Hand-over after the visit to the citrus estate

The estate looks after its own groves, runs its own machines and pays for every repair. Four people with spades now manure a row. They want a radio-controlled tracked machine that opens a trench beside the trees, mixes fertilizer into the soil and puts the soil back, all in one pass. We expect to build 300 a year.

What they need:
- A trench at least 300 mm wide and 350 mm deep, at 8 m/min or faster in ordinary loam. Depth adjustable on the move.
- 200 kg of granular or pelleted fertilizer on board, fed at up to 10 l/min, adjustable, with no dribble when feeding stops. Bags are tipped in by hand, so the filling edge must be no higher than 1.3 m.
- Lanes and branches allow 1.2 m width, 3.0 m length and 1.5 m height, working or travelling.
- 5 km/h between rows, with 150 mm ground clearance.
- At most 1,100 kg empty, for their trailer. Average ground pressure under 30 kPa when loaded.
- Slopes to 10 degrees with full load.
- Out of the ground from full depth within 8 s at the row end.
- 500 hours a season among stones, roots, mud and fertilizer dust, in air up to 40 °C. The digging drive should not need opening in the first three seasons. Whatever the soil wears away must be changeable in the grove with hand tools.
- Control from 30 m. Everything stops if the signal is lost or a stop button is hit.
- 12 V electrics, to suit their batteries and jump leads.
- Hands kept from moving drive parts and fertilizer feed to ISO 13857.

Our works cuts, folds, welds, machines and paints. Nearby we have foundries, forges, gear cutters, heat treaters, spring makers, plastics and rubber moulders, platers, and dealers in engines, hydraulics and electronics.

# The design

**1. Power follows from the soil moved**

I aim for a trench 350 wide and up to 400 deep at 9.7 m/min. At 350 deep that is 0.35 × 0.35 × 9.7 / 60 = 0.020 m³/s. A 22 kW single-cylinder diesel spends about 3 kW on tracks, gearbox and pump. Belt and gears pass 0.87 of the rest, so 16.5 kW reaches the cutter, or 0.83 MJ per cubic metre. Only a trial in the customer's soil can confirm that this is enough.

**2. A small cutter on a buried leg**

A digging wheel with its shaft above ground needs a radius of more than 350 mm. At 400 mm radius and equal tip speed it needs nearly twice the torque of a 215 mm one. I choose two rotors 430 across on a slim gear leg.
- Speed: 2200 / 1.5 / 4.41 = 333 rpm. Torque: 16.5 kW / 34.9 rad/s = 473 N·m.
- Each rotor has eight bolted blades of hardened 42CrMo4, 6 mm thick. They cut from 35 to 175 mm either side of the middle.
- The 70 mm strip under the leg would stay standing, so a 64 mm chisel point of wear steel lifts it, and a share splits it into the blades.

**3. The leg swings about its own input shaft**

With the input 100 mm away from the pivot, the 61° of lift could shift the belt centres by 100 mm, or some 200 mm of belt path. The belt's jockey can take up only 138 mm. So the gear case hangs on two hollow trunnions in bronze bushes, and the input shaft runs through the left one.
- Two spur stages (19:43 at module 4, 19:37 at module 5) and three idler gears span the 729 mm to the cutter.
- Tooth force at the last mesh is 473 / 0.0925 = 5.1 kN. An idler pin bears twice that, over two bearings. Ball bearings 6205 (14 kN) would last about 870 h, less than two seasons, so NJ205 roller bearings go in.
- Lift cylinder, 50 bore at 16 MPa: 31 kN. Its lever is shortest at the top, 196 mm, which gives 6.1 kN·m. Leg, carrier and full hopper need about 2.5 kN·m there, from estimated masses.

**4. The hopper stays level**

Fixed to the leg, the hopper would tip by 47° at full depth and spill. It stands with hood and feed on a separate carrier about the same pivot. The carrier's heels rest on a frame tie while the cutter is in the ground. Only over the last 14° of lift does a toe on the gear case take it along.

**5. Mechanical track drive**

Hydraulic motors giving 550 N·m a side at 16 MPa need 2π × 550 / 16 = 216 cm³ each. At 5 km/h that is 50 l/min, with a tank and cooler to match. A bought crawler gearbox with steering clutches needs only small cylinders, and the pump stays at 2.5 cm³ × 2200 = 5.5 l/min.
- Pull: 550 / 0.115 = 4.8 kN a side. A 10° slope takes 2.0 kN in all.
- Rubber tracks 180 wide run on four cast rollers a side. The idler sits low at the rear, 851 mm behind the crankshaft, because the hopper hangs out behind.
- A recoil spring with 10 kN of preload lets the idler give 15 mm to a stone.

**6. The cutter's belt is its clutch**

Four banded B belts slip when a root jams the rotor, which spares the gears. A jockey on an arm tightens them. It bears on the strand that the engine pulls, so a check valve locks its cylinder. Let down, the arm presses a laminate block into a pulley groove and brakes the cutter.

**7. Feeding**

- An 84 mm stainless screw of 70 pitch moves 0.31 l a turn. The motor, 63 cm³ on 4.5 l/min, turns it at 49 rpm through a 13:19 chain.
- The motor's 58 N·m at 7 MPa becomes up to 85 N·m at the screw before losses; the screw is rated at 60, with peaks of 74. What caked fertilizer needs is to be tested.
- Inlet and outlet lie 72 mm apart, more than one pitch, so a standing screw holds the fertilizer back.
- To hold 270 l under a low filling edge, the front slope is only 26°. A hydraulic vibrator in the motor's return line shakes the load down.
- Hopper, trough and barrel are painted mild steel. Fertilizer scours off paint and rusts what is under it, so stainless for trough and barrel has to be settled before release.

**8. Guards, hoses and wiring**

- Vent slots in the belt guard are 8 mm wide. The hopper grid has 18 mm slots, 121 mm above the screw; ISO 13857 asks for 120.
- The hoses to lift and feed run along the right rail, away from the belts. The feed hoses cross to the carrier in a slack loop beside the pivot.
- The stop button opens the supply of all coils. Fuel, clutches and valves drop out, and the brakes go on. The receiver's fail-safe turns off all outputs.

**How it is made, at 300 a year**

- Frame: S355 tube with laser-cut plate and bent sheet of S355 and S235, lift lugs of S690, welded. No press tools are needed.
- Hopper, hood and guards: 1.5 to 3 mm sheet, laser-cut and bent or rolled.
- Gear case, pulleys, rollers, idlers, trunnions and pivot housings: sand-cast iron, turned or milled. The case has 8 mm leg walls and 2° of draft.
- Gears: 16MnCr5, hobbed, case-hardened, bores ground.
- Shafts of the gear case: 42CrMo4, seats ground in line.
- Screw flight: seven laser-cut half turns, pressed between one pair of dies.
- Bought: engine, gearbox, tracks, belts, bearings, seals, hydraulics, battery, radio.

**Assembly and service**

1. Weld and paint the frame. Fit springs, forks, rollers, travel gearbox and tracks.
2. Build the gear case on the bench and hang the carrier arms on its trunnions. Lower it into the slotted towers and push the pivot housings in from outside.
3. Fit clutch arm, engine, pulleys, belts and inner shield.
4. Fit the rotors, then the carrier with its feed, the flap and the hopper.
5. Fit hydraulics, electrics and, last, the belt guard.

Blades change with two M12 bolts each. Tracks come off after the rod nuts draw the idler in by 45 mm.

**Check against the brief**

| Target | Verdict |
|---|---|
| Trench 300 × 350, depth set on the move | Met: 350 × 400, set by the lift cylinder |
| Mixing and putting the soil back | To be tested |
| 8 m/min | Geared for 9.7; power in soil to be tested |
| 200 kg | Met for fertilizer of 0.8 kg/l or more: 270 l to the rim; lighter pellets may need a higher rim, so the estate must name its lightest |
| Feed 10 l/min | 15 l/min with a full screw, less by the valve bank's flow control; to be tested, as the vibrator then slows too |
| No dribble | To be tested |
| Filling edge 1.3 m | Met with the leg lowered: 1.165 m; raised for travel, the rear edge stands at 1.36 m |
| Width, length, height | Met: 1.08 m; 2.65 m with the flap wide open; 1.36 m with the hopper raised |
| 5 km/h | Met in top gear: 2200 × 180 / 220 / 14 × 0.72 m = 93 m/min, or 5.6 km/h. But road gears are shifted by hand at the machine: add a shift cylinder, or ask the estate whether the lever will do |
| Clearance 150 | Met: 170, under the raised blades |
| 1,100 kg | Budget 850; the pieces add up nearer 955; to be weighed |
| 30 kPa average | Met: 25, from 11.3 kN on 0.45 m²; 28 if it weighs the full 1,100 kg empty |
| 10° slope | To be tested; loaded centre of mass estimated 333 mm ahead of the idler |
| Lift within 8 s | 5.5 s by pump flow; to be tested |
| Three seasons unopened | 1,500 h; weakest bearing about 1,700 h at full power; to be tested |
| Wear parts by hand tools | Blades met; the share unbolts with its point; the gear case's sides run bare in the soil, and need bolt-on wear plates unless a trial shows that the iron lasts |
| 40 °C air | To be tested; oil estimated 26 K above air |
| Radio 30 m, stop on lost signal | To be tested, with the stop button; the hand transmitter isn't in the model yet |
| 12 V | Met: battery, starter and all coils are 12 V |
| ISO 13857 | Grid and vents met; missed at the track sprockets, which are open: before release each needs a fixed guard that keeps hands out and still lets mud fall through; openings under the belt guard to be measured; missed too at the screw's outlet, where a hand under the hood reaches the flight through a 50 × 100 window, 12 mm below it: it needs a guard that doesn't clog |

Weak spots I accept:
- The load sits to the rear, so pressure under the idlers reaches about 60 kPa.
- The 6206 on the counter shaft limits the life of the gearing.
- The flatter hopper slopes do not empty without the vibrator.
- The driver judges the depth by eye.

Two parts are stronger than their plain form, 12 mm plate of S355, which would leave only 1.2 against yield:
- The bridge of the idler fork is 16 mm thick. At 12 mm it would see an estimated 300 MPa in a loaded turn over a dip; if it gives way, the machine can tip back. At 16 mm it sees 300 × (12 / 16)² = 169 MPa, which leaves 2.1.
- The lift lugs see an estimated 290 MPa at relief pressure, and more when a jolt hits the locked cylinder; if they give way, leg and hopper drop. They are of S690, which leaves 2.4 at relief pressure; their welds are still to be checked for the jolt and, like the bridge's, for fatigue, where S690 gains nothing.

Two misses I do not accept: the screw's outlet and the open track sprockets. A plate beside each sprocket is not enough, as a hand still reaches forward to the teeth between the runs of the track. How to close both sides and the gap behind, round the axle tube, without packing the track with mud has to be worked out, and tried in wet soil, before release. The model doesn't have these guards.

design.py (build123d, millimetres) builds the pieces and their assembly, and ends with product, the parts list, where each made piece names the folder of its shop programs. Its other words: bodies: what moves as one, the first standing still; joins: how the copies of a body hold; joints: a tree, each at 0 in the pose drawn; stops: copies that meet at the end of a range; loops: pins that close a linkage; couples: gears, screws, belts and cables; followers: pushed along until they touch; rolls: how it runs on the floor; springs: their two ends; cables: drawn only; order: each copy with the way it comes from, and how far; show: about six seconds of the product at work; along: threaded on before the wire is fixed; digs: goes into the ground; yearly: how many are made in a year; spec: the ratings, loads, sizes and flows of such a product; drives: what moves each axis; tools: tool points with their payload; tolerances: datums, sizes and fits that matter, by piece. Part 1 of 5:

FILE: design.py
"""Tracked orchard ditching and fertilizing machine. x to the right, y ahead, z up; y = 0 under the crankshaft."""
import functools
import math

from build123d import *


SIDES = (-1, 1)
EDGE_BREAK = 0.3  # on the cut edges of sheet that a hand meets

# Fasteners: pitch, across flats, bolt head height, nut height, lock nut height, cap head diameter, clearance hole
PITCH = {3: 0.5, 4: 0.7, 6: 1, 8: 1.25, 10: 1.5, 12: 1.75, 16: 2, 20: 2.5}
FLATS = {6: 10, 8: 13, 10: 16, 12: 18, 16: 24, 20: 30}
HEAD = {6: 4, 8: 5.3, 10: 6.4, 12: 7.5, 16: 10}
NUT = {6: 5.2, 8: 6.8, 10: 8.4, 12: 10.8, 16: 14.8, 20: 18}
LOCK_NUT = {6: 7, 8: 9.2, 10: 11.4, 12: 14.4, 16: 19.6, 20: 24}
CAP = {6: 10, 8: 13, 10: 16}
CLEAR = {3: 3.2, 4: 4.5, 6: 6.6, 8: 9, 10: 11, 12: 13.5, 16: 17.5}
BEARINGS = {"6204": (20, 47, 14), "NJ205": (25, 52, 15), "6206": (30, 62, 16), "6207": (35, 72, 17), "30209": (45, 85, 20.75)}
SHAFT_FIT, BORE_FIT = 0.01, 0.02  # interference under a bearing ring that is pressed on or in: k5 and N7
JOURNALS = {name: round(bore + SHAFT_FIT, 2) for name, (bore, _, _) in BEARINGS.items()}
TIGHT_SEATS = {name: round(d - BORE_FIT, 2) for name, (_, d, _) in BEARINGS.items()}
KEYS = {25: (8, 7, 4), 35: (10, 8, 5), 55: (16, 10, 6)}  # DIN 6885 by shaft: width, height, depth in the shaft

# Rubber track 180 x 72 and its wheels
TRACK_X, TRACK_WIDTH, TRACK_PITCH = 410, 180, 72
TREAD, CARCASS, CORD = 18, 18, 11.6  # lug height, band thickness, cords below the running face
GUIDE_GAP, GUIDE_WIDTH, GUIDE_HEIGHT = 28, 16, 22
RUN_Z = TREAD + CARCASS
ROLLER_R, ROLLER_WIDTH, ROLLER_TREAD = 65, 112, 22
ROLLER_Y, ROLLER_Z = [395 - 312 * k for k in range(4)], RUN_Z + ROLLER_R
IDLER_R, IDLER_RIM, IDLER_WEB, IDLER_WINDOWS = 120, 24, 12, (6, 70, 44)
IDLER_Y, IDLER_Z = -851, RUN_Z + IDLER_R  # for a track of 50 links
SPROCKET_Y, SPROCKET_Z, SPROCKET_TEETH = 540, 260, 10
SPROCKET_ROOT, SPROCKET_TIP, SPROCKET_T, SPROCKET_PCD, SPROCKET_PILOT = 103, 124, 20, 100, 70
SPLINE_D, SPLINE_ROOT, SPLINE_W, SPLINE_PLAY = 35, 29, 8.6, 0.1  # six straight splines, 1 3/8 inch
HUB_X, HUB_LENGTH, HUB_FLANGE = 372, 58, 14
TRACK_WHEELS = [(SPROCKET_Y, SPROCKET_Z, SPROCKET_ROOT), (IDLER_Y, IDLER_Z, IDLER_R), (ROLLER_Y[0], ROLLER_Z, ROLLER_R)]

# Frame
TUBE, TUBE_WALL, RAIL_DEEP, CROSS_REAR_WIDE, CROSS_FRONT_WALL = 60, 5, 100, 120, 4
BEAM_T, BEAM_INSIDE, BEAM_TOP, BEAM_BOTTOM, BEAM_REAR, BEAM_FRONT, AXLE_SHIM = 5, 122, 180, 75, -645, 425, 1
CROSS_Z, CROSS_REAR_Y, CROSS_FRONT_Y = BEAM_TOP + TUBE / 2, -300, 300
RAIL_X, RAIL_Z, RAIL_REAR, RAIL_FRONT = 130, BEAM_TOP + TUBE + RAIL_DEEP / 2, -760, 468
RAIL_SIDE, RAIL_TOP, PLATE_FOOT = RAIL_X + TUBE / 2, RAIL_Z + RAIL_DEEP / 2, RAIL_Z - RAIL_DEEP / 2 + 8
TOWER_T, POST_T, TIE_Y, TIE_Z = 12, 10, -690, 380
BEARER_T, BEARER_Y, FOOT_X, FOOT_T = 20, (-150, 130), 140, 18
AXLE_PLATE_T, AXLE_PLATE_X, AXLE_BOLTS, AXLE_PAD_T = 12, 140, (80, 170), 16
DECK_T, DECK_Z, DECK_X, DECK_WIDTH, DECK_REAR, DECK_FRONT, DECK_ARM_Y, DECK_ARM_T, DECK_WINDOW = 5, 425, 360, 240, -712, 380, (-480, 100), 8, (140, 240)

# Track tensioner
GUIDE_LENGTH, GUIDE_WALL, SLIDE, SLIDE_WALL, SLIDE_LENGTH, SLIDE_END_T = 415, 4.5, 50, 4, 420, 12
RECOIL, RETRACTION = 15, 45  # how far the idler gives to a stone, and how far the rod's nuts draw it in to change the track
FORK_T, BRIDGE_T, FORK_Y = 8, 16, BEAM_REAR - RETRACTION
SPRING_D, SPRING_WIRE, SPRING_COILS, SPRING_FITTED, SPRING_FREE = 90, 18, 9, 255, 287  # 10 kN of preload, over twice the rated pull of a track
SPRING_Y, SPRING_WINDOW, SEAT_T, SEAT_SPIGOT, STOP_D, STOP_WALL = -175, (74, 305), 8, 10, 25, 4
ANCHOR, ANCHOR_T, ANCHOR_WIDTH, ANCHOR_Y, ROD_LENGTH = 80, 10, 100, SPRING_Y + SPRING_FITTED + SEAT_T, 420

# Engine and B-section belts
CRANK_Z, FLYWHEEL_D, FLYWHEEL_X, FLYWHEEL_T, PULLEY_PCD = 540, 460, -243, 70, 96
GROOVE_PITCH, GROOVE_TOP, GROOVE_DEPTH, GROOVE_ANGLE, BELT_DEPTH, BELT_BACK = 19, 17, 15, 19, 11, 3.5
ENGINE_PULLEY_R, CUTTER_PULLEY_R, CLUTCH_PULLEY_R = 93.5, 138.5, 113.5  # pitch diameters 180, 270 and 220
CUTTER_BELT_X, CUTTER_RIBS, TRAVEL_BELT_X, TRAVEL_RIBS = -291, 4, -360, 2
ENGINE_PULLEY_LENGTH, PULLEY_WEB, CUTTER_WEB, CUTTER_WINDOWS = 140, 16, 14, (6, 74, 50)
CLUTCH_Y, CLUTCH_Z, STAGES, STAGE_RATIO = 585, 580, 4, 3.4  # input of the travel gearbox, and its stages in first gear
STEER_PIVOT, STEER_EYE, STEER_ANCHOR, STEER_X, STEER_SWING = (85, 92), (175, 92), (140, 350), 84, 24  # from the half shafts
SHIFT_AT, SHIFT_END, SHIFT_STROKE = (-40, 330), 160, 24  # cylinder on the gearbox's selector for first and reverse, from the half shafts
CUTTER_JOCKEY_R, TRAVEL_JOCKEY_R, JOCKEY_HUB, JOCKEY_WEB = 93.5, 73.5, 82, 12  # pitch diameters 180 and 140; both run inside their belts
TRAVEL_JOCKEY, JOCKEY_SLOT = (335, 709), (600, 780)  # the slot suits belts from 1802 to 1909 long
ARM_PIVOT, ARM_REACH, ARM_EYE_R, ARM_X, ARM_T = (-620, 560), 260, 105, -240, 15
ARM_ANGLE, ARM_SWING, ARM_TAKE_UP = 33, 34, 29  # the cutter belt's path is 2430 as drawn, 2372 released and 2510 at the most
ARM_STUD, ARM_HUB, ARM_HUB_D, ARM_BUSH_D, ARM_BUSH, ARM_BUSH_FLANGE = 25, 60, 42, 30, 20, 3
BRAKE_R, BRAKE_NECK, BRAKE_BITE, BRAKE_ANGLE = 28, 26, 10, -15  # the block in the cutter pulley's groove, with the arm released
CLUTCH_ANCHOR, CLUTCH_CYLINDER_X, CLUTCH_EYE, PILOT_BARREL = (-400, 355), -197.5, 20, 200
CLUTCH_BORE, CLUTCH_STROKE, CLUTCH_LENGTH = 32, 120, 345
STEER_BORE, STEER_STROKE, STEER_LENGTH = 25, 45, 300
KEEPERS = [(-282, 402, 6), (283, 690, 190)]  # root of each belt keeper, and the way that it points
KEEPER_D, KEEPER_BEND, KEEPER_REACH, KEEPER_X, KEEPER_THREAD = 12, 18, 254, (-145, -262, -335), 45
PUMP_AT, PUMP_BOLTS, CRANK_NOSE, PUMP_SHAFT, PUMP_TANG = (165, 0, CRANK_Z), 82, (30, 152), 16, (8, 10)

# The lift: the leg slopes down by LEG_ANGLE with the blades on the ground. They cut 310 deep at LIFT_WORK and 400 at LIFT_DOWN, and stand 170 high at LIFT_UP
PIVOT_Y, PIVOT_Z, LEG_ANGLE, LIFT_WORK, LIFT_DOWN, LIFT_UP = -830, 500, 23, 32, 47, 14

# Belt guard
GUARD_OUT, GUARD_IN, GUARD_T, GUARD_SEAM, GUARD_GAP = -480, -255, 1.5, 480, 6
GUARD_REAR, GUARD_FRONT = (PIVOT_Y - 10, PIVOT_Z, 172), (CLUTCH_Y, CLUTCH_Z, 130)
GUARD_WHEELS = [GUARD_FRONT, *[(y, 790, 115) for y in (320, -495)], GUARD_REAR]  # its top passes over both jockeys
GUARD_POSTS, GUARD_POST_D = [(-668, 585), (-262, 470), (440, 520), (282, 872)], 25
SHIELD_BOLTS, SHIELD_ENDS, SKIRT_T = [(-720, 595), (-595, 440), (425, 555), (285, 800)], (-68, 230), 1.5  # the guard's inner side
# Notches for pivot, belt keeper, main bearing, starter, shelf, jockey bolt and clutch tube: y, width, top and radius
SHIELD_NOTCHES = [(-778, 256, 572, 20), (KEEPERS[0][0], 26, 415, 12), (0, 164, 622, 80), (232, 60, 445, 28), (337, 142, 706, 8), (TRAVEL_JOCKEY[0], 40, 800, 18), (CLUTCH_Y, 84, 622, 40)]
VENT_AT, VENT_SLOT, VENT_PITCH, VENT_COUNT = (-298, 786), (60, 8), (68, 14), (3, 13)  # ISO 13857: a slot of 8 lies 20 or more from what moves

# Lift bearings and cylinder
JOURNAL_D, BUSH_D, BUSH_FLANGE, HOUSING_D, HOUSING_PCD, HOUSING_FLANGE, THRUST_X = 90, 100, 4, 116, 148, 14, 140
HOUSING_ANGLES, THRUST_PLAY, JOURNAL_PLAY, BUSH_FIT = (35, 145, 225, 315), 0.5, 0.3, 0.08  # the bush closes in when it is pressed
LIFT_ANCHOR, LIFT_EAR, LIFT_PIN, LIFT_FORK, LIFT_LUG_T = (-290, 285), (205, 160), 20, 30, 12
LUG_FOOT_ROOT, LUG_FOOT_TIP, LUG_BLEND = 14.5, 11.5, 12  # the lug's rear foot slopes as the barrel does at its lowest
LIFT_BORE, LIFT_ROD, LIFT_CLOSED, LIFT_STROKE = 50, 28, 460, 260

# Gear case: X down the leg from the pivot, Y toward its leading edge, Z along the shafts
FIRST, SECOND = (4, 19, 43), (5, 19, 37)  # module, teeth of pinion and wheel
IDLER_TEETH, BACKLASH, GEAR_FACE, WHEEL_FACE, PINION_FACE, GEAR_RIB = 31, 0.15, 36, 32, 38, 6
COUNTER_AT = FIRST[0] * (FIRST[1] + FIRST[2]) / 2
IDLERS_AT = [COUNTER_AT + SECOND[0] * ((SECOND[1] + IDLER_TEETH) / 2 + k * IDLER_TEETH) for k in range(3)]
OUTPUT_AT = IDLERS_AT[-1] + SECOND[0] * (IDLER_TEETH + SECOND[2]) / 2
CASE_ROOM = [(0, 0, 48), (COUNTER_AT, 0, 96), (OUTPUT_AT, 0, 104)]
CASE_WALL = [(0, 0, 76), (COUNTER_AT, 0, 104), (OUTPUT_AT, 0, 112)]
CASE_DRAFT, CASE_FLANGE, CASE_RIM, CASE_LEDGE, SCREW_LINE = 2, 14, 25, 3, 14
SEAT_Z, LEG_ROOM, LEG_OUT, HEAD_SEAT, HEAD_ROOM, HEAD_OUT, FIRST_Z = 21, 22, 30, 59, 60, 68, -39
PAD = {-1: 85, 1: 48}  # trunnion faces of the left and the right half
PIN_BOSS, PIN_END, OUTPUT_BOSS, PLUG_BOSS, END_PLAY, LEAD_IN = 42, 35, 46, 36, 0.2, 1
PIN_MOUTH = GEAR_FACE / 2 + GEAR_RIB + END_PLAY
OUTPUT_SEAT = 55  # the cutter shaft under its gear; its ends are the shoulders for the 30209 cones
CAP_D, CAP_T, CAP_PCD, CAP_TAP, SEAL_D = 122, 10, 104, 12, 65  # the two bearing caps of the cutter shaft
SHIM = 0.5  # under each cap; chosen on assembly, to set the taper roller bearings
TRUNNION_PCD, TRUNNION_FLANGE, TRUNNION_TAP, TRUNNION_PILOT = 120, 14, 14, {-1: 62, 1: BEARINGS["6207"][1]}
TRUNNION_SPIGOT, INPUT_SEAL_Z = 9.5, 20
PULLEY_BEARING_X = -215  # inner face of the bearing in the left trunnion
TOE = (270, -135, 23)  # place and radius of the toe that picks the carrier up
PLUGS = [(185, -50), (OUTPUT_AT + 62, 62)]
SHARE_T, SHARE_EDGE, SHARE_FOOT = 8, 170, OUTPUT_AT + 164
POINT_WIDTH, POINT_HEEL, POINT_EDGE = 64, 20, 120

# Rotors
CUTTER_R, HEX, HEX_PLAY, HEX_FROM, HEX_TO, DISC_Z, DISC_T, SEATS = 215, 36, 0.08, 58, 120, 100, 10, 8
BLADE_T, BLADE_W, BLADE_BEND, BLADE_REACH, BLADE_SWEEP, BLADE_TIP = 6, 45, 24, 65, 24, 200
BLADE_ROOT, BLADE_HOLES, BLADE_BEVEL, BLADE_LAND, DISC_R = 75, (95, 127), 25, 1.5, (100, 148)
BLADE_EDGE = math.sqrt(CUTTER_R**2 - BLADE_TIP**2)

# Carrier of hood, meter and hopper. It swings about the lift's pivot, and its heels hold it level at every depth of cut
CARRIER_AT, CARRIER, CARRIER_WALL, CARRIER_PAD = (-1130, 575), 50, 4, (60, 36, 8)
CARRIER_ARM_T, CARRIER_EYE_R, CARRIER_HEEL, CARRIER_SHIM, CARRIER_PLAY = 10, 82, (370, 405), 1.5, 0.3
CARRIER_BOLTS, CARRIER_EDGE, CARRIER_WINDOW = [(-1040, 560), (-1125, 490), (-1040, 470)], 22, (80, PIVOT_Y - 132)
THRUST_RING_D, THRUST_RING_T = 132, 5

# Hood and flap
HOOD_T, HOOD_Z, HOOD_HALF, HOOD_SIDE_T, HOOD_KNEE, HOOD_NOSE, HOOD_REAR, HOOD_SLOT = 3, 443, 286, 3, -1325, (-1000, 190), -1698, (92, 12)
FLAP_AT, FLAP_LEAN, FLAP_OPEN, FLAP_OFF = (-1656, 491), 22, 60, 28
FLAP_WIDTH, FLAP_ABOVE, FLAP_BELOW, FLAP_T, FLAP_NOTCH = 610, 24, 198, 3, (210, 45)
HINGE_X, HINGE_WIDTH, HINGE_T, HINGE_BOLTS, HINGE_BOLT_DOWN, HINGE_ROD = 210, 150, 4, 90, 20, 12

# Hopper and meter
METER_Y, METER_Z = -1400, 497
HOPPER_WIDTH, HOPPER_LENGTH, HOPPER_RIM, HOPPER_LIP, HOPPER_T = 1080, 600, 1165, 35, 2
REAR_BAND, FRONT_BAND = 240, 430  # upright heights under the rim
THROAT_X, THROAT_Z = (10, 175), 610
VIBRATOR_X, VIBRATOR_UP, VIBRATOR_BOLTS, VIBRATOR_FOOT, VIBRATOR_PAD = -50, 190, 88, 12, (120, 128, 10)
STIFFENER_T, STIFFENER_END, STIFFENER_DEEP, STIFFENER_BELLY, STIFFENER_NECK, STIFFENER_BLEND = 6, 20, 50, (-80, 40), 110, 40  # belly and neck along x
RIB_TIP, RIB_DEEP, RIB_HORN = 6, 56, 100  # the horn's height over the front crease
GRID_T, GRID_RISE, GRID_GAP, GRID_BAR, GRID_BOLTS = 3, 50, 3, (15, 16), 216
GRID_SLOT, GRID_PITCH, GRID_COUNT = (18, 65), (24, 73), (28, 3)  # ISO 13857: a slot of 18 lies 120 or more from the screw
TROUGH_R, TROUGH_T, TROUGH_HALF, TROUGH_END_HALF, TROUGH_END_T, TROUGH_MOUTH_T, THROAT_FLANGE_T = 46, 3, 85, 55, 8, 5, 8
BARREL_T, OUTLET_X, OUTLET_ANGLE = 3, -62, 160  # the outlet lies more than a pitch from the throat, so that a standing screw holds the fertilizer back
STAND_X, STAND_T, STAND_SHIM = (-135, 235), 8, 2  # inner faces of the hopper supports; washers at the right one take up the play
BAR, BAR_Y, BAR_END, BAR_POST_X, BAR_POST_T = (25, 15), 70, -220, (-195, 47), 8  # cross bars under the throat, and the uprights of the rear one
FLANGE_BOLTS = {side: [(x, side * BAR_Y) for x in range(25, 161, 45)] for side in SIDES}  # rear and front row
CHUTE_X, CHUTE_HIGH, CHUTE_T, CHUTE_FOOT, CHUTE_WINDOW = -100, 76, 2, 30, (50, 100)
CHUTE_BOLTS = [(CHUTE_X - 17, side * 32) for side in SIDES]
SCREW_TUBE, SCREW_WALL, FLIGHT_W, FLIGHT_T, FLIGHT_PITCH, FLIGHTS, FLIGHT_X = 33.7, 4, 25, 4, 70, 7, -76
METER_SHAFT, METER_SHAFT_X, CROSS_PIN, CROSS_PIN_X = 25, (-175, 287), 6, 99
UNIT_BOLTS, UNIT_T, UNIT_SET_SCREW = 76, 11, 25  # two-bolt flange unit SBLF205
MOTOR_AT, MOTOR_BOLTS = (150, 24), 106  # from the screw's axis; SAE A two-bolt flange
CHAIN_PITCH, CHAIN_ROLLER, CHAIN_TEETH, CHAIN_HUB, CHAIN_X = 12.7, 8.5, (19, 13), 40, 265  # 08B
COVER_MID, COVER_SIZE, COVER_T, COVER_POSTS, COVER_POST_D = (70, 20), (280, 142, 75), 1.5, [(80, 13), (-45, 66)], 14

# Hydraulics and electrics
TANK_AT, TANK_D, TANK_LENGTH, TANK_WALL, TANK_END_T, TANK_HOLE = (125, 350, 780), 240, 450, 2, 3, 25  # 19 litres, filled to 16
SHELF_Z, SHELF_T, SHELF_WIDTH, SHELF_END, SADDLE_X, SADDLE_T, SADDLE_BOLTS = 575, 6, 110, 215, (-75, 165), 5, (30, 70)
TANK_PORTS = [(125, 90), (-165, 45), (175, 235), (25, 30), (135, 270)]  # place along the tank and angle: filler, return, suction, level glass, drain
RELAY_Z = 470
BATTERY_AT, BATTERY, STRAP_T, STRAP_BOLT = (345, -562), (175, 242, 190), 5, 134
TRAY_T, TRAY_DEEP, BATTERY_ROD = 2, 22, 230
ISOLATOR_AT, FUSE_AT, SWITCH_BOLTS = (310, -385), (415, -385), 70
BOX_AT, BOX, BOX_WALL, LID_H, MOUNT_H, BOX_LUGS, LID_SCREWS = (385, -190), (180, 260, 70), 3, 25, 15, (130, 284), (164, 244)
BOARD, BOARD_Y, BOARD_HOLES, BOARD_Z, RECEIVER_Y, GLAND_Y, GLAND_Z = (130, 170, 1.6), 25, (120, 160), 12, -95, (-45, -15, 25, 85), 45
BUTTON_AT = (40, -90)
BOARD_CORNER, BOARD_SOCKETS = 3, {"J1": (-42, -68), "J2": (-44, -50), "J3": (48, 23), "J4": (-44, 47), "J5": (-44, -14)}
VALVES_AT, VALVE_BOLTS, VALVE_HALF, VALVE_Y = (380, 220), (110, 200), 142, [-120 + 40 * k for k in range(7)]


# ---------------------------------------------------------------- sketch helpers

def polar(r, angle, about=(0, 0)):
    return about[0] + r * math.cos(math.radians(angle)), about[1] + r * math.sin(math.radians(angle))


def less(point, origin):
    return point[0] - origin[0], point[1] - origin[1]


def grid(across, along):
    return [(a * across / 2, b * along / 2) for a in SIDES for b in SIDES]


def facing_up(edges):
    face = Face(Wire(edges))
    return face if face.normal_at().Z > 0 else -face


def outline(*corners):
    """A face through corners (x, y), or (x, y, radius) where they are rounded."""
    spots, runs = [Vector(c[0], c[1]) for c in corners], []
    for k, corner in enumerate(corners):
        here = spots[k]
        back, on = (spots[k - 1] - here).normalized(), (spots[(k + 1) % len(spots)] - here).normalized()
        if len(corner) > 2 and corner[2]:
            half = math.radians(back.get_angle(on)) / 2
            reach, rise = corner[2] / math.tan(half), corner[2] / math.sin(half) - corner[2]
            runs.append([here + back * reach, here + (back + on).normalized() * rise, here + on * reach])
        else:
            runs.append([here])
    edges = []
    for run, following in zip(runs, runs[1:] + runs[:1]):
        edges += [Edge.make_three_point_arc(*run)] if len(run) > 1 else []
        edges += [Edge.make_line(run[-1], following[0])] if (run[-1] - following[0]).length > 1e-6 else []
    return facing_up(edges)


def bent(corners, t, radius):
    """The section of a sheet that lies left of a line through corners; bends have that inside radius, or a corner's own."""
    spots = [Vector(c[0], c[1]) for c in corners]
    lefts = [Vector(a.Y - b.Y, b.X - a.X).normalized() for a, b in zip(spots, spots[1:])]
    near, far = [], []
    for k, (spot, corner) in enumerate(zip(spots, corners)):
        before, after = lefts[max(k - 1, 0)], lefts[min(k, len(lefts) - 1)]
        other = spot + (before + after) * (t / (1 + before.dot(after)))
        turn, inside = before.cross(after).Z, corner[2] if len(corner) > 2 else radius
        near.append((spot.X, spot.Y, (inside + t * (turn > 0)) * (abs(turn) > 1e-9)))
        far.append((other.X, other.Y, (inside + t * (turn < 0)) * (abs(turn) > 1e-9)))
    return outline(*near, *far[::-1])


def cut_edges(sheet):
    """The long square edges that the laser leaves on a sheet piece."""
    normals = {}
    for face in sheet.faces():
        for edge in face.edges():
            normals.setdefault(edge, []).append(face.normal_at(edge @ 0.5))
    return [edge for edge, pair in normals.items() if edge.length > 20 and abs(pair[0].dot(pair[-1])) < 0.5 and not edge.is_closed]


def turned(*corners):
    """The half section of a piece about Z through corners (diameter, z), or (diameter, z, chamfer)."""
    spots, points = [Vector(c[0] / 2, c[1]) for c in corners], []
    for k, corner in enumerate(corners):
        ends = (spots[k - 1], spots[(k + 1) % len(spots)]) if len(corner) > 2 else ()
        points += [spots[k] + (end - spots[k]).normalized() * corner[2] for end in ends] or [spots[k]]
    return Plane.XZ * outline(*[(p.X, p.Y) for p in points])


def leaving(wheels):
    """The angle on each wheel (x, y, radius) at which a band leaves it, anticlockwise; a negative radius presses from outside."""
    return [math.degrees(math.atan2(b[1] - a[1], b[0] - a[0]) - math.acos((a[2] - b[2]) / math.dist(a[:2], b[:2])))
            for a, b in zip(wheels, wheels[1:] + wheels[:1])]


def band(wheels, grow=0):
    """The arcs and straights of a band round the wheels."""
    angles, edges = leaving(wheels), []
    for k, (wheel, following) in enumerate(zip(wheels, wheels[1:] + wheels[:1])):
        swept = (angles[k] - angles[k - 1]) % math.copysign(360, wheel[2])
        arc = [polar(wheel[2] + grow, angles[k - 1] + swept * share, wheel) for share in (0, 0.5, 1)]
        edges += [Edge.make_three_point_arc(*arc), Edge.make_line(arc[2], polar(following[2] + grow, angles[k], following))]
    return edges


def wrap(wheels, grow=0):
    return facing_up(band(wheels, grow))


def both_ways(circles):
    """Circles in a row, there and back, for a wrap that is alike on both sides."""
    return circles + circles[-2:0:-1]


def gear_teeth(module, count):
    """Involute teeth of 20 degrees, one of them on +X, with the root curve that the hob's rounded tip leaves."""
    pitch_r, pressure, step, nose = module * count / 2, math.radians(20), 360 / count, 0.2 * module
    base, tip, root, depth = pitch_r * math.cos(pressure), pitch_r + module, pitch_r - 1.25 * module, 1.25 * module - nose
    involute = lambda angle: math.tan(angle) - angle
    thick = math.pi * module / 2 - BACKLASH
    half = lambda r: math.degrees(thick / (2 * pitch_r) + involute(pressure) - involute(math.acos(base / r)))
    corner = (math.pi * module - thick) / 2 - depth * math.tan(pressure) - nose / math.cos(pressure)
    curve = []
    for rolled in (depth / math.tan(pressure) * (k / 6) ** 1.5 for k in range(7)):
        reach = 1 + nose / math.hypot(rolled, depth)
        u, v = rolled * reach, pitch_r - depth * reach
        curve.append((math.hypot(u, v), step / 2 - math.degrees(math.atan(u / v) + (corner - rolled) / pitch_r)))
    flank = curve[-1:] + [(r, half(r)) for r in (curve[-1][0] + (tip - curve[-1][0]) * (k / 5) ** 1.5 for k in range(1, 6))]
    edges = []
    for mid in (k * step for k in range(count)):
        edges += [Edge.make_spline([Vector(polar(r, mid + side * angle)) for r, angle in points]) for side in SIDES for points in (curve, flank)]
        edges.append(Edge.make_three_point_arc(*[polar(tip, mid + k * half(tip)) for k in (-1, 0, 1)]))
        edges.append(Edge.make_three_point_arc(*[polar(root, mid + a) for a in (curve[0][1], step / 2, step - curve[0][1])]))
    return facing_up(edges)


def keyway(shaft):
    """The DIN 6885 keyway of a hub, on +X."""
    width, height, depth = KEYS[shaft]
    top = shaft / 2 + height - depth + 0.3
    return outline((0, -width / 2), (top, -width / 2), (top, width / 2), (0, width / 2))


def key_seat(shaft, length, z):
    """The DIN 6885 seat in a shaft about Z, on +X."""
    width, _, depth = KEYS[shaft]
    with BuildSketch(Plane.YZ.offset(shaft / 2 - depth)) as seat:
        with Locations((0, z)):
            SlotOverall(length, width, rotation=90)
    return seat.sketch


def splines(play):
    """Six straight splines."""
    half, corners = (SPLINE_W + play) / 2, []
    for angle in range(0, 360, 60):
        for d, side in ((SPLINE_ROOT, -1), (SPLINE_D, -1), (SPLINE_D, 1), (SPLINE_ROOT, 1)):
            corners.append(polar((d + play) / 2, angle + side * math.degrees(math.asin(2 * half / (d + play)))))
        corners.append(polar((SPLINE_ROOT + play) / 2, angle + 30))
    return corners


def v_grooves(r, middle, count):
    """Corners (diameter, z) of B-section grooves, by rising z."""
    inset = GROOVE_DEPTH * math.tan(math.radians(GROOVE_ANGLE))
    shape = [(r, -GROOVE_TOP / 2), (r - GROOVE_DEPTH, inset - GROOVE_TOP / 2), (r - GROOVE_DEPTH, GROOVE_TOP / 2 - inset), (r, GROOVE_TOP / 2)]
    return [(2 * radius, middle + (k - (count - 1) / 2) * GROOVE_PITCH + z) for k in range(count) for radius, z in shape]


def drilled_depth(d, depth):
    return depth + 3 * PITCH[d]


@functools.cache
def tapped_hole(d, depth):
    """A blind tapped hole, down from z = 0."""
    core, bottom = d - PITCH[d], drilled_depth(d, depth)
    with BuildPart() as hole:
        revolve(turned((0, 0), (d, 0), (d, -depth), (core, -depth), (core, -bottom), (0, -bottom - 0.3 * core)), Axis.Z)
    return hole.part


def ends(low, high):
    """The two end faces of a piece about Z, each looking outward."""
    return Pos(0, 0, low) * Rot(180, 0, 0), Pos(0, 0, high)


def across(x, y, z, way=1, turn=0):
    """Z along x, to the right or the left; X ahead, unless turned."""
    return Plane((x, y, z), x_dir=(0, 1, 0), z_dir=(way, 0, 0)).location * Rot(0, 0, turn)


def ahead(x, y, z, way=1):
    """Z along y, ahead or astern; X to the right."""
    return Plane((x, y, z), x_dir=(1, 0, 0), z_dir=(0, way, 0)).location


FLIP = Rot(180, 0, 0)
CASE = across(0, PIVOT_Y, PIVOT_Z, turn=180 + LEG_ANGLE)
FLAP = across(0, *FLAP_AT, turn=270 - FLAP_LEAN)  # X down the flap, Y ahead


def on_case(x, y):
    """A point of the gear case, as y and z of the machine."""
    spot = (CASE * Pos(x, y)).position
    return spot.Y, spot.Z


def on_flap(down, swing=0):
    """A point of the flap's inner face, from the hinge."""
    return polar(down, 270 - FLAP_LEAN - swing, polar(FLAP_OFF, 180 - FLAP_LEAN - swing))


# ---------------------------------------------------------------- stock shapes and standard parts

def box_tube(size, wall, length, deep=None):
    with BuildPart() as tube:
        with BuildSketch():
            RectangleRounded(size, deep or size, 1.5 * wall)
            RectangleRounded(size - 2 * wall, (deep or size) - 2 * wall, 0.5 * wall, mode=Mode.SUBTRACT)
        extrude(amount=length / 2, both=True)
    return tube.part


def sleeve(bore, d, length, edge=0.5):
    with BuildPart() as ring:
        corners = [(bore, 0), (d, 0), (d, length), (bore, length)]
        revolve(turned(*[(*corner, edge) if edge else corner for corner in corners]), Axis.Z)
    return ring.part


def washer(bore, d, t):
    return sleeve(bore, d, t, edge=0)


def hex_bolt(d, length):
    with BuildPart() as bolt:
        with BuildSketch():
            RegularPolygon(FLATS[d] / 2, 6, major_radius=False)
        extrude(amount=HEAD[d])
        revolve(turned((0, 0), (d, 0), (d, -length, 0.6), (0, -length)), Axis.Z)
    return bolt.part


def cap_screw(d, length):
    with BuildPart() as screw:
        revolve(turned((0, d), (CAP[d], d, d / 10), (CAP[d], 0), (d, 0), (d, -length, 0.6), (0, -length)), Axis.Z)
        with BuildSketch(Plane.XY.offset(d)):
            RegularPolygon(0.4 * d, 6, major_radius=False)
        extrude(amount=-0.55 * d, mode=Mode.SUBTRACT)
    return screw.part


def pan_screw(d, length):
    head, high = {3: (5.6, 2.4), 4: (8, 3.1)}[d]
    with BuildPart() as screw:
        revolve(turned((0, high), (head, high, 1), (head, 0), (d, 0), (d, -length, 0.3), (0, -length)), Axis.Z)
        with BuildSketch(Plane.XY.offset(high)):
            Rectangle(d, d / 5)
            Rectangle(d / 5, d)
        extrude(amount=-high / 2, mode=Mode.SUBTRACT)
    return screw.part


def set_screw(d, length):
    with BuildPart() as screw:
        revolve(turned((0, 0), (d, 0), (d, -length, 0.6), (0, -length)), Axis.Z)
        with BuildSketch():
            RegularPolygon(d / 4, 6, major_radius=False)
        extrude(amount=-d / 2, mode=Mode.SUBTRACT)
    return screw.part


def hex_nut(d, locking=False):
    with BuildPart() as nut:
        with BuildSketch():
            RegularPolygon(FLATS[d] / 2, 6, major_radius=False)
        extrude(amount=NUT[d])
        if locking:
            revolve(turned((0, NUT[d]), (0.94 * FLATS[d], NUT[d]), (0.8 * FLATS[d], LOCK_NUT[d]), (0, LOCK_NUT[d])), Axis.Z)
        Hole(d / 2)
    return nut.part


def plain_pin(d, low, high, edge=0.8):
    with BuildPart() as pin:
        revolve(turned((0, low), (d, low, edge), (d, high, edge), (0, high)), Axis.Z)
    return pin.part


def raceway(name, d):
    """Corners of a ball bearing's groove in that diameter, by rising z; the rings of the roller bearings come apart."""
    middle = BEARINGS[name][2] / 2
    return [(d, middle - 2), (d - 3, middle), (d, middle + 2)] if name.startswith("62") else []


def inner_ring(name):
    bore, d, width = BEARINGS[name]
    shoulder = bore + 0.32 * (d - bore)
    with BuildPart() as ring:
        revolve(turned((bore, 0, 0.6), (shoulder, 0), *raceway(name, shoulder), (shoulder, width), (bore, width, 0.6)), Axis.Z)
    return ring.part


def outer_ring(name):
    """With the balls and seals, which lie back from the faces."""
    bore, d, width = BEARINGS[name]
    inside, shoulder = bore + 0.32 * (d - bore) + 0.1, d - 0.25 * (d - bore)
    with BuildPart() as ring:
        revolve(turned((inside, 0.3), (shoulder, 0.3), (shoulder, 0), (d, 0, 0.6), (d, width, 0.6), (shoulder, width),
                       (shoulder, width - 0.3), (inside, width - 0.3), *raceway(name, inside)[::-1]), Axis.Z)
    return ring.part


def shaft_seal(shaft, d, width):
    with BuildPart() as seal:
        revolve(turned((shaft, 0), (shaft + 5, 0), (shaft + 5, width - 2), (d - 4, width - 2), (d - 4, 0), (d, 0, 0.5), (d, width), (shaft + 2, width), (shaft, width - 3)), Axis.Z)
    return seal.part


def parallel_key(shaft, length):
    width, height, _ = KEYS[shaft]
    with BuildPart() as key:
        extrude(key_seat(shaft, length, 0), amount=height)
    return key.part


def circlip(bore, d, t, gap):
    with BuildPart() as clip:
        with BuildSketch():
            Circle(d / 2)
            Circle(bore / 2, mode=Mode.SUBTRACT)
            Rectangle(d, gap, align=(Align.MIN, Align.CENTER), mode=Mode.SUBTRACT)
        extrude(amount=t)
    return clip.part


# ---------------------------------------------------------------- frame

def make_track_beam():
    half = BEAM_INSIDE / 2
    with BuildPart() as beam:
        section = bent([(-half, BEAM_BOTTOM - BEAM_TOP), (-half, -BEAM_T), (half, -BEAM_T), (half, BEAM_BOTTOM - BEAM_TOP)], BEAM_T, BEAM_T)
        extrude(Plane.XZ.offset(-BEAM_REAR) * section, amount=BEAM_FRONT - BEAM_REAR, dir=(0, 1, 0))
        with Locations(*[across(0, y, ROLLER_Z - BEAM_TOP) for y in ROLLER_Y]):
            Cylinder(CLEAR[10] / 2, 2 * BEAM_INSIDE, mode=Mode.SUBTRACT)
        with BuildSketch():
            with Locations((0, ANCHOR_Y - SPRING_WINDOW[1] / 2)):
                RectangleRounded(*SPRING_WINDOW, 3)
        extrude(amount=-BEAM_T, mode=Mode.SUBTRACT)
    return beam.part


def make_rear_cross_member():
    return box_tube(CROSS_REAR_WIDE, TUBE_WALL, 2 * TRACK_X - TUBE, TUBE)


def make_front_cross_member():
    return box_tube(TUBE, CROSS_FRONT_WALL, 2 * TRACK_X + TUBE)


def make_rail():
    return box_tube(TUBE, TUBE_WALL, RAIL_FRONT - RAIL_REAR, RAIL_DEEP)


def make_tower_tie():
    return box_tube(TUBE, TUBE_WALL, 2 * RAIL_SIDE)


def make_slide_guide():
    return box_tube(TUBE, GUIDE_WALL, GUIDE_LENGTH)


def side_plate(origin, t, corners, holes):
    """A plate on a rail's side, about origin: corners (y, z, radius) and holes {diameter: places} are given in the machine's y and z."""
    with BuildPart() as plate:
        extrude(outline(*[(*less(corner, origin), corner[2]) for corner in corners]), amount=t)
        for d, places in holes.items():
            with Locations(*[(*less(place, origin), t) for place in places]):
                Hole(d / 2)
    return plate.part


def make_tower():
    """About the lift pivot. The trunnion drops in through the slot; the housing's spigot then fills the round seat."""
    pivot, rear, top = (PIVOT_Y, PIVOT_Z), PIVOT_Y - 92, PIVOT_Z + 115
    corners = [(RAIL_REAR + 8, PLATE_FOOT, 8), (-515, PLATE_FOOT, 10), (-585, top, 30), (rear, top, 45), (rear, 365, 50)]
    holes = {HOUSING_D + 0.4: [pivot], 12: [polar(HOUSING_PCD / 2, angle, pivot) for angle in HOUSING_ANGLES], GUARD_POST_D + 0.3: [GUARD_POSTS[0], ARM_PIVOT], 8: SHIELD_BOLTS[:2]}
    with BuildPart() as tower:
        add(side_plate(pivot, TOWER_T, corners, holes))
        with BuildSketch():
            Rectangle(JOURNAL_D + 2, top - PIVOT_Z, align=(Align.CENTER, Align.MIN))
        extrude(amount=TOWER_T, mode=Mode.SUBTRACT)
    return tower.part


def make_front_post():
    """About the travel belt's jockey, which is clamped in its slot. It also carries two guard posts, a belt keeper and the tank's shelf."""
    corners = [(275, PLATE_FOOT, 8), (395, PLATE_FOOT, 8), (410, 420, 60), (470, 520, 25), (410, 620, 60), (410, 760, 40), (305, 896, 20), (258, 896, 20), (262, 420, 60)]
    with BuildPart() as post:
        add(side_plate(TRAVEL_JOCKEY, POST_T, corners, {GUARD_POST_D + 0.3: GUARD_POSTS[2:], KEEPER_D + 0.5: KEEPERS[1:], 8: SHIELD_BOLTS[2:]}))
        with BuildSketch():
            with Locations((0, sum(JOCKEY_SLOT) / 2 - TRAVEL_JOCKEY[1])):
                SlotCenterToCenter(JOCKEY_SLOT[1] - JOCKEY_SLOT[0], CLEAR[10], rotation=90)
        extrude(amount=POST_T, mode=Mode.SUBTRACT)
    return post.part


def make_tank_post():
    """About the start relay, which is screwed to it. The tank's shelf lies on its top."""
    y, half, top = TANK_AT[1], SHELF_WIDTH / 2, SHELF_Z - SHELF_T
    corners = [(y - half, PLATE_FOOT, 8), (y + half, PLATE_FOOT, 8), (y + half, top, 0), (y - half, top, 0)]
    return side_plate((y, RELAY_Z), POST_T, corners, {6: [(y + side * SWITCH_BOLTS / 2, RELAY_Z) for side in SIDES], 64: [(y, RELAY_Z - 80), (y, RELAY_Z + 45)]})


SADDLE_HOLES = [(SADDLE_BOLTS[0], side * SADDLE_BOLTS[1] / 2) for side in SIDES]


def make_tank_shelf():
    half = SHELF_WIDTH / 2
    with BuildPart() as shelf:
        extrude(outline((-RAIL_SIDE, -half), (SHELF_END, -half, 10), (SHELF_END, half, 10), (-RAIL_SIDE, half)), amount=SHELF_T)
        with Locations(*[(at + x, y, SHELF_T) for at in SADDLE_X for x, y in SADDLE_HOLES]):
            Hole(CLEAR[10] / 2)
    return shelf.part


def make_clutch_post():
    """About the anchor of the cutter clutch cylinder. It also carries a guard post and a belt keeper."""
    (y, z), front, top = CLUTCH_ANCHOR, GUARD_POSTS[1][0] + 24, GUARD_POSTS[1][1] + 25
    corners = [(y - 30, PLATE_FOOT, 8), (front - 50, PLATE_FOOT, 8), (front, top - 80, 60), (front, top, 20), (front - 45, top, 20), (y - 30, z + 25, 20)]
    return side_plate(CLUTCH_ANCHOR, POST_T, corners, {12.3: [CLUTCH_ANCHOR], GUARD_POST_D + 0.3: GUARD_POSTS[1:2], KEEPER_D + 0.5: KEEPERS[:1]})


def round_post(d, length, thread):
    with BuildPart() as post:
        Cylinder(d / 2, length, align=(Align.CENTER, Align.CENTER, Align.MIN))
        with Locations((0, 0, length)):
            add(tapped_hole(thread, 2 * thread), mode=Mode.SUBTRACT)
    return post.part


def make_guard_post():
    return round_post(GUARD_POST_D, -GUARD_OUT - GUARD_T - RAIL_SIDE, 8)


def make_engine_bearer():
    with BuildPart() as bearer:
        with BuildSketch():
            RectangleRounded(2 * RAIL_SIDE + 10, TUBE, 8)
            with GridLocations(2 * FOOT_X, 0, 2, 1):
                Circle(16 / 2, mode=Mode.SUBTRACT)
        extrude(amount=BEARER_T)
    return bearer.part


def make_axle_plate():
    with BuildPart() as plate:
        with BuildSketch():
            RectangleRounded(AXLE_BOLTS[0] + 40, AXLE_BOLTS[1] + 40, 12)
            with Locations(*grid(*AXLE_BOLTS)):
                Circle(12 / 2, mode=Mode.SUBTRACT)
        extrude(amount=AXLE_PLATE_T)
    return plate.part


def make_lift_lug():
    """About the cylinder's pin; it stands on the rear cross member, from web to web."""
    (y, z), foot, half = LIFT_ANCHOR, CROSS_Z + TUBE / 2, CROSS_REAR_WIDE / 2 - 8
    corners = [(CROSS_REAR_Y - half, foot, 0), (CROSS_REAR_Y + half, foot, 0), (y + 26, z + 28, 24), (y - 28, z + 28, 24),
               (y - 28, foot + LUG_FOOT_ROOT, LUG_BLEND), (CROSS_REAR_Y - half, foot + LUG_FOOT_TIP, 3)]
    return side_plate(LIFT_ANCHOR, LIFT_LUG_T, corners, {LIFT_PIN + 0.2: [LIFT_ANCHOR]})


def make_deck_arm():
    """From the rail's side out over the right track."""
    foot, top, reach = PLATE_FOOT - RAIL_Z, DECK_Z - DECK_T - RAIL_Z, DECK_X + DECK_WIDTH / 2 - 15 - RAIL_SIDE
    with BuildPart() as arm:
        extrude(outline((0, foot), (45, foot, 15), (140, top - 28, 30), (reach, top - 16, 6), (reach, top), (85, top, 4), (0, -foot)), amount=DECK_ARM_T)
    return arm.part


def deck_holes():
    """Holes by bolt size, as x and y of the machine; those for M6 are tapped."""
    beside = lambda at, spots: [(at[0] + x, at[1] + y) for x, y in spots]
    row = lambda span: [(side * span / 2, 0) for side in SIDES]
    return {8: beside(BATTERY_AT, [(0, side * STRAP_BOLT) for side in SIDES]) + beside(VALVES_AT, grid(*VALVE_BOLTS)),
            6: beside(BOX_AT, grid(*BOX_LUGS)) + beside(ISOLATOR_AT, row(SWITCH_BOLTS)) + beside(FUSE_AT, row(SWITCH_BOLTS))}


def make_deck(deburred=True):
    half = DECK_WIDTH / 2 - DECK_T
    with BuildPart() as deck:
        section = bent([(half, 24), (half, 0), (-half, 0), (-half, 24)], DECK_T, DECK_T)
        extrude(Plane.XZ.offset(-DECK_REAR) * section, amount=DECK_FRONT - DECK_REAR, dir=(0, 1, 0))
        for thread, spots in deck_holes().items():
            with Locations(*[(x - DECK_X, y, 0) for x, y in spots]):
                Hole((CLEAR[8] if thread == 8 else thread) / 2, DECK_T)
        with BuildSketch():  # soil and water fall through under the control box
            with Locations((BOX_AT[0] - DECK_X - 15, BOX_AT[1])):
                RectangleRounded(*DECK_WINDOW, 20)
        extrude(amount=-DECK_T, mode=Mode.SUBTRACT)
        if deburred:
            chamfer(cut_edges(deck.part), EDGE_BREAK)
    return deck.part


# ---------------------------------------------------------------- running gear

def make_track():
    """Steel-cored rubber track: a window for each sprocket tooth, and on each core two guide lugs and two tread lugs."""
    cords = Wire(band(TRACK_WHEELS, CORD))
    links = round(cords.length / TRACK_PITCH)
    place = lambda k: Plane(cords @ (k / links), x_dir=cords % (k / links), z_dir=(0, 0, 1)).location * Pos(0, CORD)
    guide = outline((-15, -6), (15, -6), (6, GUIDE_HEIGHT), (-6, GUIDE_HEIGHT))
    tread = outline((-20, 4 - CARCASS), (-11, 1 - RUN_Z), (-3, -RUN_Z), (3, -RUN_Z), (11, 1 - RUN_Z), (20, 4 - CARCASS))
    cores, lug_length = [place(k + 0.5) for k in range(links)], (TRACK_WIDTH - GUIDE_GAP) / 2 - 3
    with BuildPart() as track:
        extrude(wrap(TRACK_WHEELS, CARCASS) - wrap(TRACK_WHEELS), amount=TRACK_WIDTH / 2, both=True)
        extrude([core * Pos(0, 0, z) * guide for core in cores for z in (GUIDE_GAP / 2, -GUIDE_GAP / 2 - GUIDE_WIDTH)], amount=GUIDE_WIDTH, dir=(0, 0, 1))
        extrude([core * Pos(0, 0, z) * tread for core in cores for z in (GUIDE_GAP / 2, -GUIDE_GAP / 2 - lug_length)], amount=lug_length, dir=(0, 0, 1))
        with Locations(*[place(k) for k in range(links)]):
            Box(38, 2 * RUN_Z, SPROCKET_T + 5, mode=Mode.SUBTRACT)
    return track.part


def wheel_bore(width):
    """Corners of a bore with a 6204 seat at each end, by falling z."""
    d, seat, half = TIGHT_SEATS["6204"], BEARINGS["6204"][2], width / 2
    return [(d, half, 0.8), (d, half - seat), (40, half - seat), (40, seat - half), (d, seat - half), (d, -half, 0.8)]


def make_roller():
    """A spool whose two treads run outside the guide lugs."""
    half = ROLLER_WIDTH / 2
    side = [(66, half), (70, half - 3), (2 * ROLLER_R, half - 5, 1.5), (2 * ROLLER_R, half - ROLLER_TREAD, 1.5), (72, half - ROLLER_TREAD - 2), (64, half - ROLLER_TREAD - 6)]
    with BuildPart() as roller:
        revolve(turned(*[(c[0], -c[1], *c[2:]) for c in side], *side[::-1], *wheel_bore(ROLLER_WIDTH)), Axis.Z)
    return roller.part


def web_windows(count, radius, d, web):
    """Cast windows in a wheel's web, with their draft."""
    with BuildPart() as window:
        revolve(turned((0, -web), (d + 2, -web), (d, 0), (d + 2, web), (0, web)), Axis.Z)
    return [Pos(*polar(radius, (k + 0.5) * 360 / count)) * window.part for k in range(count)]


def make_idler():
    """Its rim runs between the guide lugs."""
    half = ROLLER_WIDTH / 2
    side = [(66, half), (70, IDLER_WEB / 2 + 4), (78, IDLER_WEB / 2), (2 * IDLER_R - 40, IDLER_WEB / 2), (2 * IDLER_R - 30, IDLER_RIM / 2), (2 * IDLER_R, IDLER_RIM / 2, 2)]
    with BuildPart() as idler:
        revolve(turned(*[(c[0], -c[1], *c[2:]) for c in side], *side[::-1], *wheel_bore(ROLLER_WIDTH)), Axis.Z)
        add(web_windows(*IDLER_WINDOWS, IDLER_WEB), mode=Mode.SUBTRACT)
    return idler.part


def make_wheel_axle():
    """Its ends stand back, so that the bolts clamp shims, collars and inner rings against its shoulders."""
    bore, _, seat = BEARINGS["6204"]
    half, shoulder = BEAM_INSIDE / 2 - AXLE_SHIM - 0.2, ROLLER_WIDTH / 2 - seat
    with BuildPart() as axle:
        revolve(turned((0, -half), (bore, -half, 0.8), (bore, -shoulder), (25, -shoulder), (25, shoulder), (bore, shoulder), (bore, half, 0.8), (0, half)), Axis.Z)
        with Locations(*ends(-half, half)):
            add(tapped_hole(10, 23), mode=Mode.SUBTRACT)
    return axle.part


def make_axle_collar():
    return sleeve(20.2, 28, (BEAM_INSIDE - ROLLER_WIDTH) / 2 - AXLE_SHIM)


def make_fork_cheek(deburred=True):
    """About the idler's axle."""
    back, level = FORK_Y - IDLER_Y, CROSS_Z - IDLER_Z
    with BuildPart() as cheek:
        extrude(outline((-26, -26, 24), (50, -26, 40), (back - 45, level - TUBE / 2, 20), (back, level - TUBE / 2), (back, level + TUBE / 2), (back - 70, level + TUBE / 2, 40), (-26, 22, 24)), amount=FORK_T)
        with Locations((0, 0, FORK_T)):
            Hole(CLEAR[10] / 2)
        if deburred:
            chamfer(cut_edges(cheek.part), EDGE_BREAK)
    return cheek.part


def make_fork_bridge():
    """It joins the two cheeks to the slide."""
    with BuildPart() as bridge:
        with BuildSketch():
            Rectangle(BEAM_INSIDE, TUBE)
        extrude(amount=BRIDGE_T)
    return bridge.part


def make_fork_slide():
    return box_tube(SLIDE, SLIDE_WALL, SLIDE_LENGTH)


def make_slide_end():
    with BuildPart() as end:
        with BuildSketch():
            RectangleRounded(SLIDE - 4, SLIDE - 4, 4)
            Circle(16 / 2, mode=Mode.SUBTRACT)
        extrude(amount=SLIDE_END_T)
    return end.part


def make_spring_seat():
    with BuildPart() as seat:
        revolve(turned((17, 0, 0.5), (SPRING_D, 0, 1), (SPRING_D, SEAT_T), (SPRING_D - 2 * SPRING_WIRE - 1, SEAT_T),
                       (SPRING_D - 2 * SPRING_WIRE - 1, SEAT_T + SEAT_SPIGOT, 1.5), (17, SEAT_T + SEAT_SPIGOT, 0.5)), Axis.Z)
    return seat.part


def make_recoil_stop():
    """A tube on the rear seat, inside the spring; it meets the front seat before the track is slack enough to jump a tooth."""
    return washer(STOP_D - 2 * STOP_WALL, STOP_D, SPRING_FITTED - 2 * SEAT_SPIGOT - RECOIL)


def make_recoil_spring():
    return washer(SPRING_D - 2 * SPRING_WIRE, SPRING_D, SPRING_FITTED)


def make_spring_anchor():
    """An angle welded on the track beam; the spring bears on its upright."""
    with BuildPart() as anchor:
        section = outline((0, 0), (ANCHOR, 0), (ANCHOR, ANCHOR_T), (ANCHOR_T, ANCHOR_T), (ANCHOR_T, ANCHOR), (0, ANCHOR))
        extrude(Plane.YZ * section, amount=ANCHOR_WIDTH / 2, both=True)
        with Locations(ahead(0, 0, TUBE / 2)):
            Cylinder(CLEAR[16] / 2, 4 * ANCHOR_T, mode=Mode.SUBTRACT)
    return anchor.part

def make_sprocket():
    """Its teeth reach into the track's windows."""
    step = 360 / SPROCKET_TEETH
    tooth = outline(polar(SPROCKET_ROOT - 5, -9.5), (*polar(SPROCKET_TIP, -4), 4), (*polar(SPROCKET_TIP, 4), 4), polar(SPROCKET_ROOT - 5, 9.5))
    with BuildPart() as sprocket:
        with BuildSketch() as rim:
            Circle(SPROCKET_ROOT + 0.05)
            with PolarLocations(0, SPROCKET_TEETH):
                add(tooth)
            fillet([corner for corner in rim.vertices() if math.hypot(corner.X, corner.Y) < SPROCKET_ROOT + 1], 5)
        extrude(amount=SPROCKET_T)
        with BuildSketch():
            Circle(SPROCKET_PILOT / 2 + 0.15)
            with PolarLocations(SPROCKET_PCD / 2, 5):
                Circle(CLEAR[12] / 2)
            with PolarLocations(74, 5, start_angle=step):
                SlotCenterToCenter(22, 22, rotation=90)
        extrude(amount=SPROCKET_T, mode=Mode.SUBTRACT)
    return sprocket.part


def make_sprocket_hub():
    face = TRACK_X - SPROCKET_T / 2 - HUB_X
    with BuildPart() as hub:
        revolve(turned((SPLINE_ROOT + SPLINE_PLAY, 0), (62, 0, 1), (62, face - HUB_FLANGE), (124, face - HUB_FLANGE, 1), (124, face, 1), (SPROCKET_PILOT, face),
                       (SPROCKET_PILOT, HUB_LENGTH, 1.5), (SPLINE_ROOT + SPLINE_PLAY, HUB_LENGTH)), Axis.Z)
        extrude(outline(*splines(SPLINE_PLAY)), amount=HUB_LENGTH, mode=Mode.SUBTRACT)
        with Locations((0, 0, face)), PolarLocations(SPROCKET_PCD / 2, 5):
            Hole(12 / 2, HUB_FLANGE)
    return hub.part


# ---------------------------------------------------------------- bought power units

def block(x, y, z, radius=0):
    """A box between the limits x, y and z, with its edges along x rounded."""
    with BuildPart() as box:
        extrude(Plane.YZ.offset(x[0]) * outline(*[(y[a], z[b], radius) for a, b in ((0, 0), (1, 0), (1, 1), (0, 1))]), amount=x[1] - x[0])
    return box.part


def barrel(at, *corners):
    """A round body on the Z of a place, through corners (diameter, z) or (diameter, z, chamfer)."""
    with BuildPart() as body:
        revolve(turned((0, corners[0][1]), *corners, (0, corners[-1][1])), Axis.Z)
    return at * body.part


def nipple(at, d=16):
    """A hose fitting, 18 high."""
    return barrel(at, (d + 5, -3), (d + 5, 8), (d, 8), (d, 18))


FOOT_Z = RAIL_TOP + BEARER_T - CRANK_Z
ENGINE_PLUG, EARTH_STUD, STARTER_STUD = ahead(205, -91, -30, -1), across(115, -375, -40), across(-2, 262, -72)
STARTER_TERMINAL = STARTER_STUD * Pos(0, 15)  # terminal 50 of its solenoid


def make_engine():
    """Crankcase, cylinder, head and timing cover, about the crankshaft."""
    with BuildPart() as engine:
        add(block((-RAIL_SIDE, RAIL_SIDE), (BEARER_Y[0] - 30, BEARER_Y[1] + 30), (FOOT_Z, FOOT_Z + FOOT_T)))
        extrude(Plane.YZ * outline((-175, FOOT_Z + 5), (160, FOOT_Z + 5), (205, -40, 80), (190, 145, 40), (-420, 145, 10), (-420, -95, 10), (-200, -95, 30)), amount=115, both=True)
        add([block((-95, 95), (-520, -420), (-85, 95), 14), block((-70, 70), (-595, -515), (-60, 80), 35)])  # head and rocker cover
        add(block((110, PUMP_AT[0]), (-115, 95), (-95, 135), 55))  # timing cover with the injection pump
        add([block((-121, 121), (y, y + 10), (-85, 135), 4) for y in range(-400, -220, 40)])  # ribs
        add(barrel(across(-110, 0, 0, -1), (170, 0), (150, 52, 4)))  # main bearing housing
        add(barrel(ahead(0, 190, 30), (150, -10), (150, 22, 10)))  # front door of the crankcase
        add(barrel(across(PUMP_AT[0], -70, -30), (44, -5), (44, 62, 4)))  # fuel stop and throttle solenoids
        add([nipple(ENGINE_PLUG, 12), nipple(EARTH_STUD, 10)])
        with Locations(across(FLYWHEEL_X, 0, 0)):
            Cylinder(35.03, 2 * (-FLYWHEEL_X + 100), mode=Mode.SUBTRACT)
        with Locations(*[(side * FOOT_X, y, FOOT_Z + FOOT_T) for side in SIDES for y in BEARER_Y]):
            Hole(CLEAR[16] / 2, FOOT_T)
        with Locations(across(PUMP_AT[0], PUMP_AT[1], PUMP_AT[2] - CRANK_Z)):
            Hole(25, 12)
            Hole(CRANK_NOSE[0] / 2 + 0.03, PUMP_AT[0])
            with GridLocations(0, PUMP_BOLTS, 1, 2):
                Hole(10 / 2, 22)
    return engine.part


def make_crankshaft():
    """With the flywheel, whose outer face is z = 0. A slot in its far end drives the pump."""
    nose, end = CRANK_NOSE[0], FLYWHEEL_X - CRANK_NOSE[1]
    with BuildPart() as crank:
        revolve(turned((0, 8), (60, 8, 1), (60, 0), (190, 0), (200, -14), (FLYWHEEL_D - 110, -14), (FLYWHEEL_D - 100, 0), (FLYWHEEL_D, 0, 4),
                       (FLYWHEEL_D, -FLYWHEEL_T, 2), (120, -FLYWHEEL_T), (120, FLYWHEEL_X + 162.2), (70, FLYWHEEL_X + 162.2), (70, FLYWHEEL_X - 99.8),
                       (nose, FLYWHEEL_X - 99.8), (nose, end, 1), (0, end)), Axis.Z)
        with Locations((0, 0, end)):
            Box(PUMP_TANG[0], nose, 2 * PUMP_TANG[1], mode=Mode.SUBTRACT)
        with PolarLocations(138, 3, start_angle=60):
            Hole(32, FLYWHEEL_T)
        with PolarLocations(PULLEY_PCD / 2, 4):
            Hole(12 / 2, 26)
    return crank.part


def make_fuel_tank():
    with BuildPart() as tank:
        add(block((-118, 118), (-115, 215), (145, 335), 40))
        fillet(tank.faces().filter_by(Axis.X).edges(), 14)
        add(barrel(Pos(0, 60, 330), (60, 0), (60, 16), (78, 16), (78, 34, 5)))
    return tank.part


def make_radiator():
    with BuildPart() as radiator:
        add(block((-140, 140), (-410, -185), (145, 345), 18))
        add([block((side * 140 - 6, side * 140 + 6), (-390, -205), (z, z + 8)) for side in SIDES for z in range(170, 320, 18)], mode=Mode.SUBTRACT)
        add(barrel(Pos(0, -300, 340), (50, 0), (50, 12), (68, 12), (68, 26, 4)))
    return radiator.part


def make_air_cleaner():
    with BuildPart() as cleaner:
        add(barrel(across(95, -490, 40), (54, 0), (54, 105, 10)))
        add(barrel(Pos(168, -490, 40), (50, 0), (50, 110), (134, 120), (134, 200), (144, 200), (144, 212), (134, 212), (134, 280, 14), (60, 280), (60, 300), (100, 300), (90, 330, 6)))
    return cleaner.part


def make_silencer():
    with BuildPart() as silencer:
        add(barrel(Pos(-45, -480, 95), (70, 0), (70, 10), (46, 10), (46, 70), (120, 80), (120, 270, 14), (40, 270), (40, 335)))
        add(barrel(across(-45, -480, 410, -1), (36, 0), (36, 90)))
        with Locations(across(-135, -480, 410, -1)):
            Hole(16, 60)
    return silencer.part


def make_starter():
    with BuildPart() as starter:
        add(barrel(across(-168, 232, -125), (50, 0), (50, 30), (84, 34), (84, 200, 8)))
        add([barrel(STARTER_STUD, (46, -108), (46, 2, 4), (12, 2), (12, 18)), barrel(STARTER_TERMINAL, (5, 0), (5, 12))])
        add(block((-115, -85), (150, 232), (-150, -100)))
        add(make_engine(), mode=Mode.SUBTRACT)
    return starter.part


GEARBOX_PORT, CLUTCH_FACE = Pos(0, -20, 424), TRAVEL_BELT_X + 30
GEARBOX_SHAFTS = [((CLUTCH_Y - SPROCKET_Y) * k / STAGES, (CLUTCH_Z - SPROCKET_Z) * k / STAGES) for k in range(STAGES + 1)]
PINION_D = 2 * math.hypot(*GEARBOX_SHAFTS[1]) / (1 + STAGE_RATIO)
WHEEL_D, GEARBOX_ROOM = STAGE_RATIO * PINION_D - 1.6, 60
SHIFT_PORT = Pos(SHIFT_END - 16, SHIFT_AT[0], SHIFT_AT[1] - 19) * FLIP
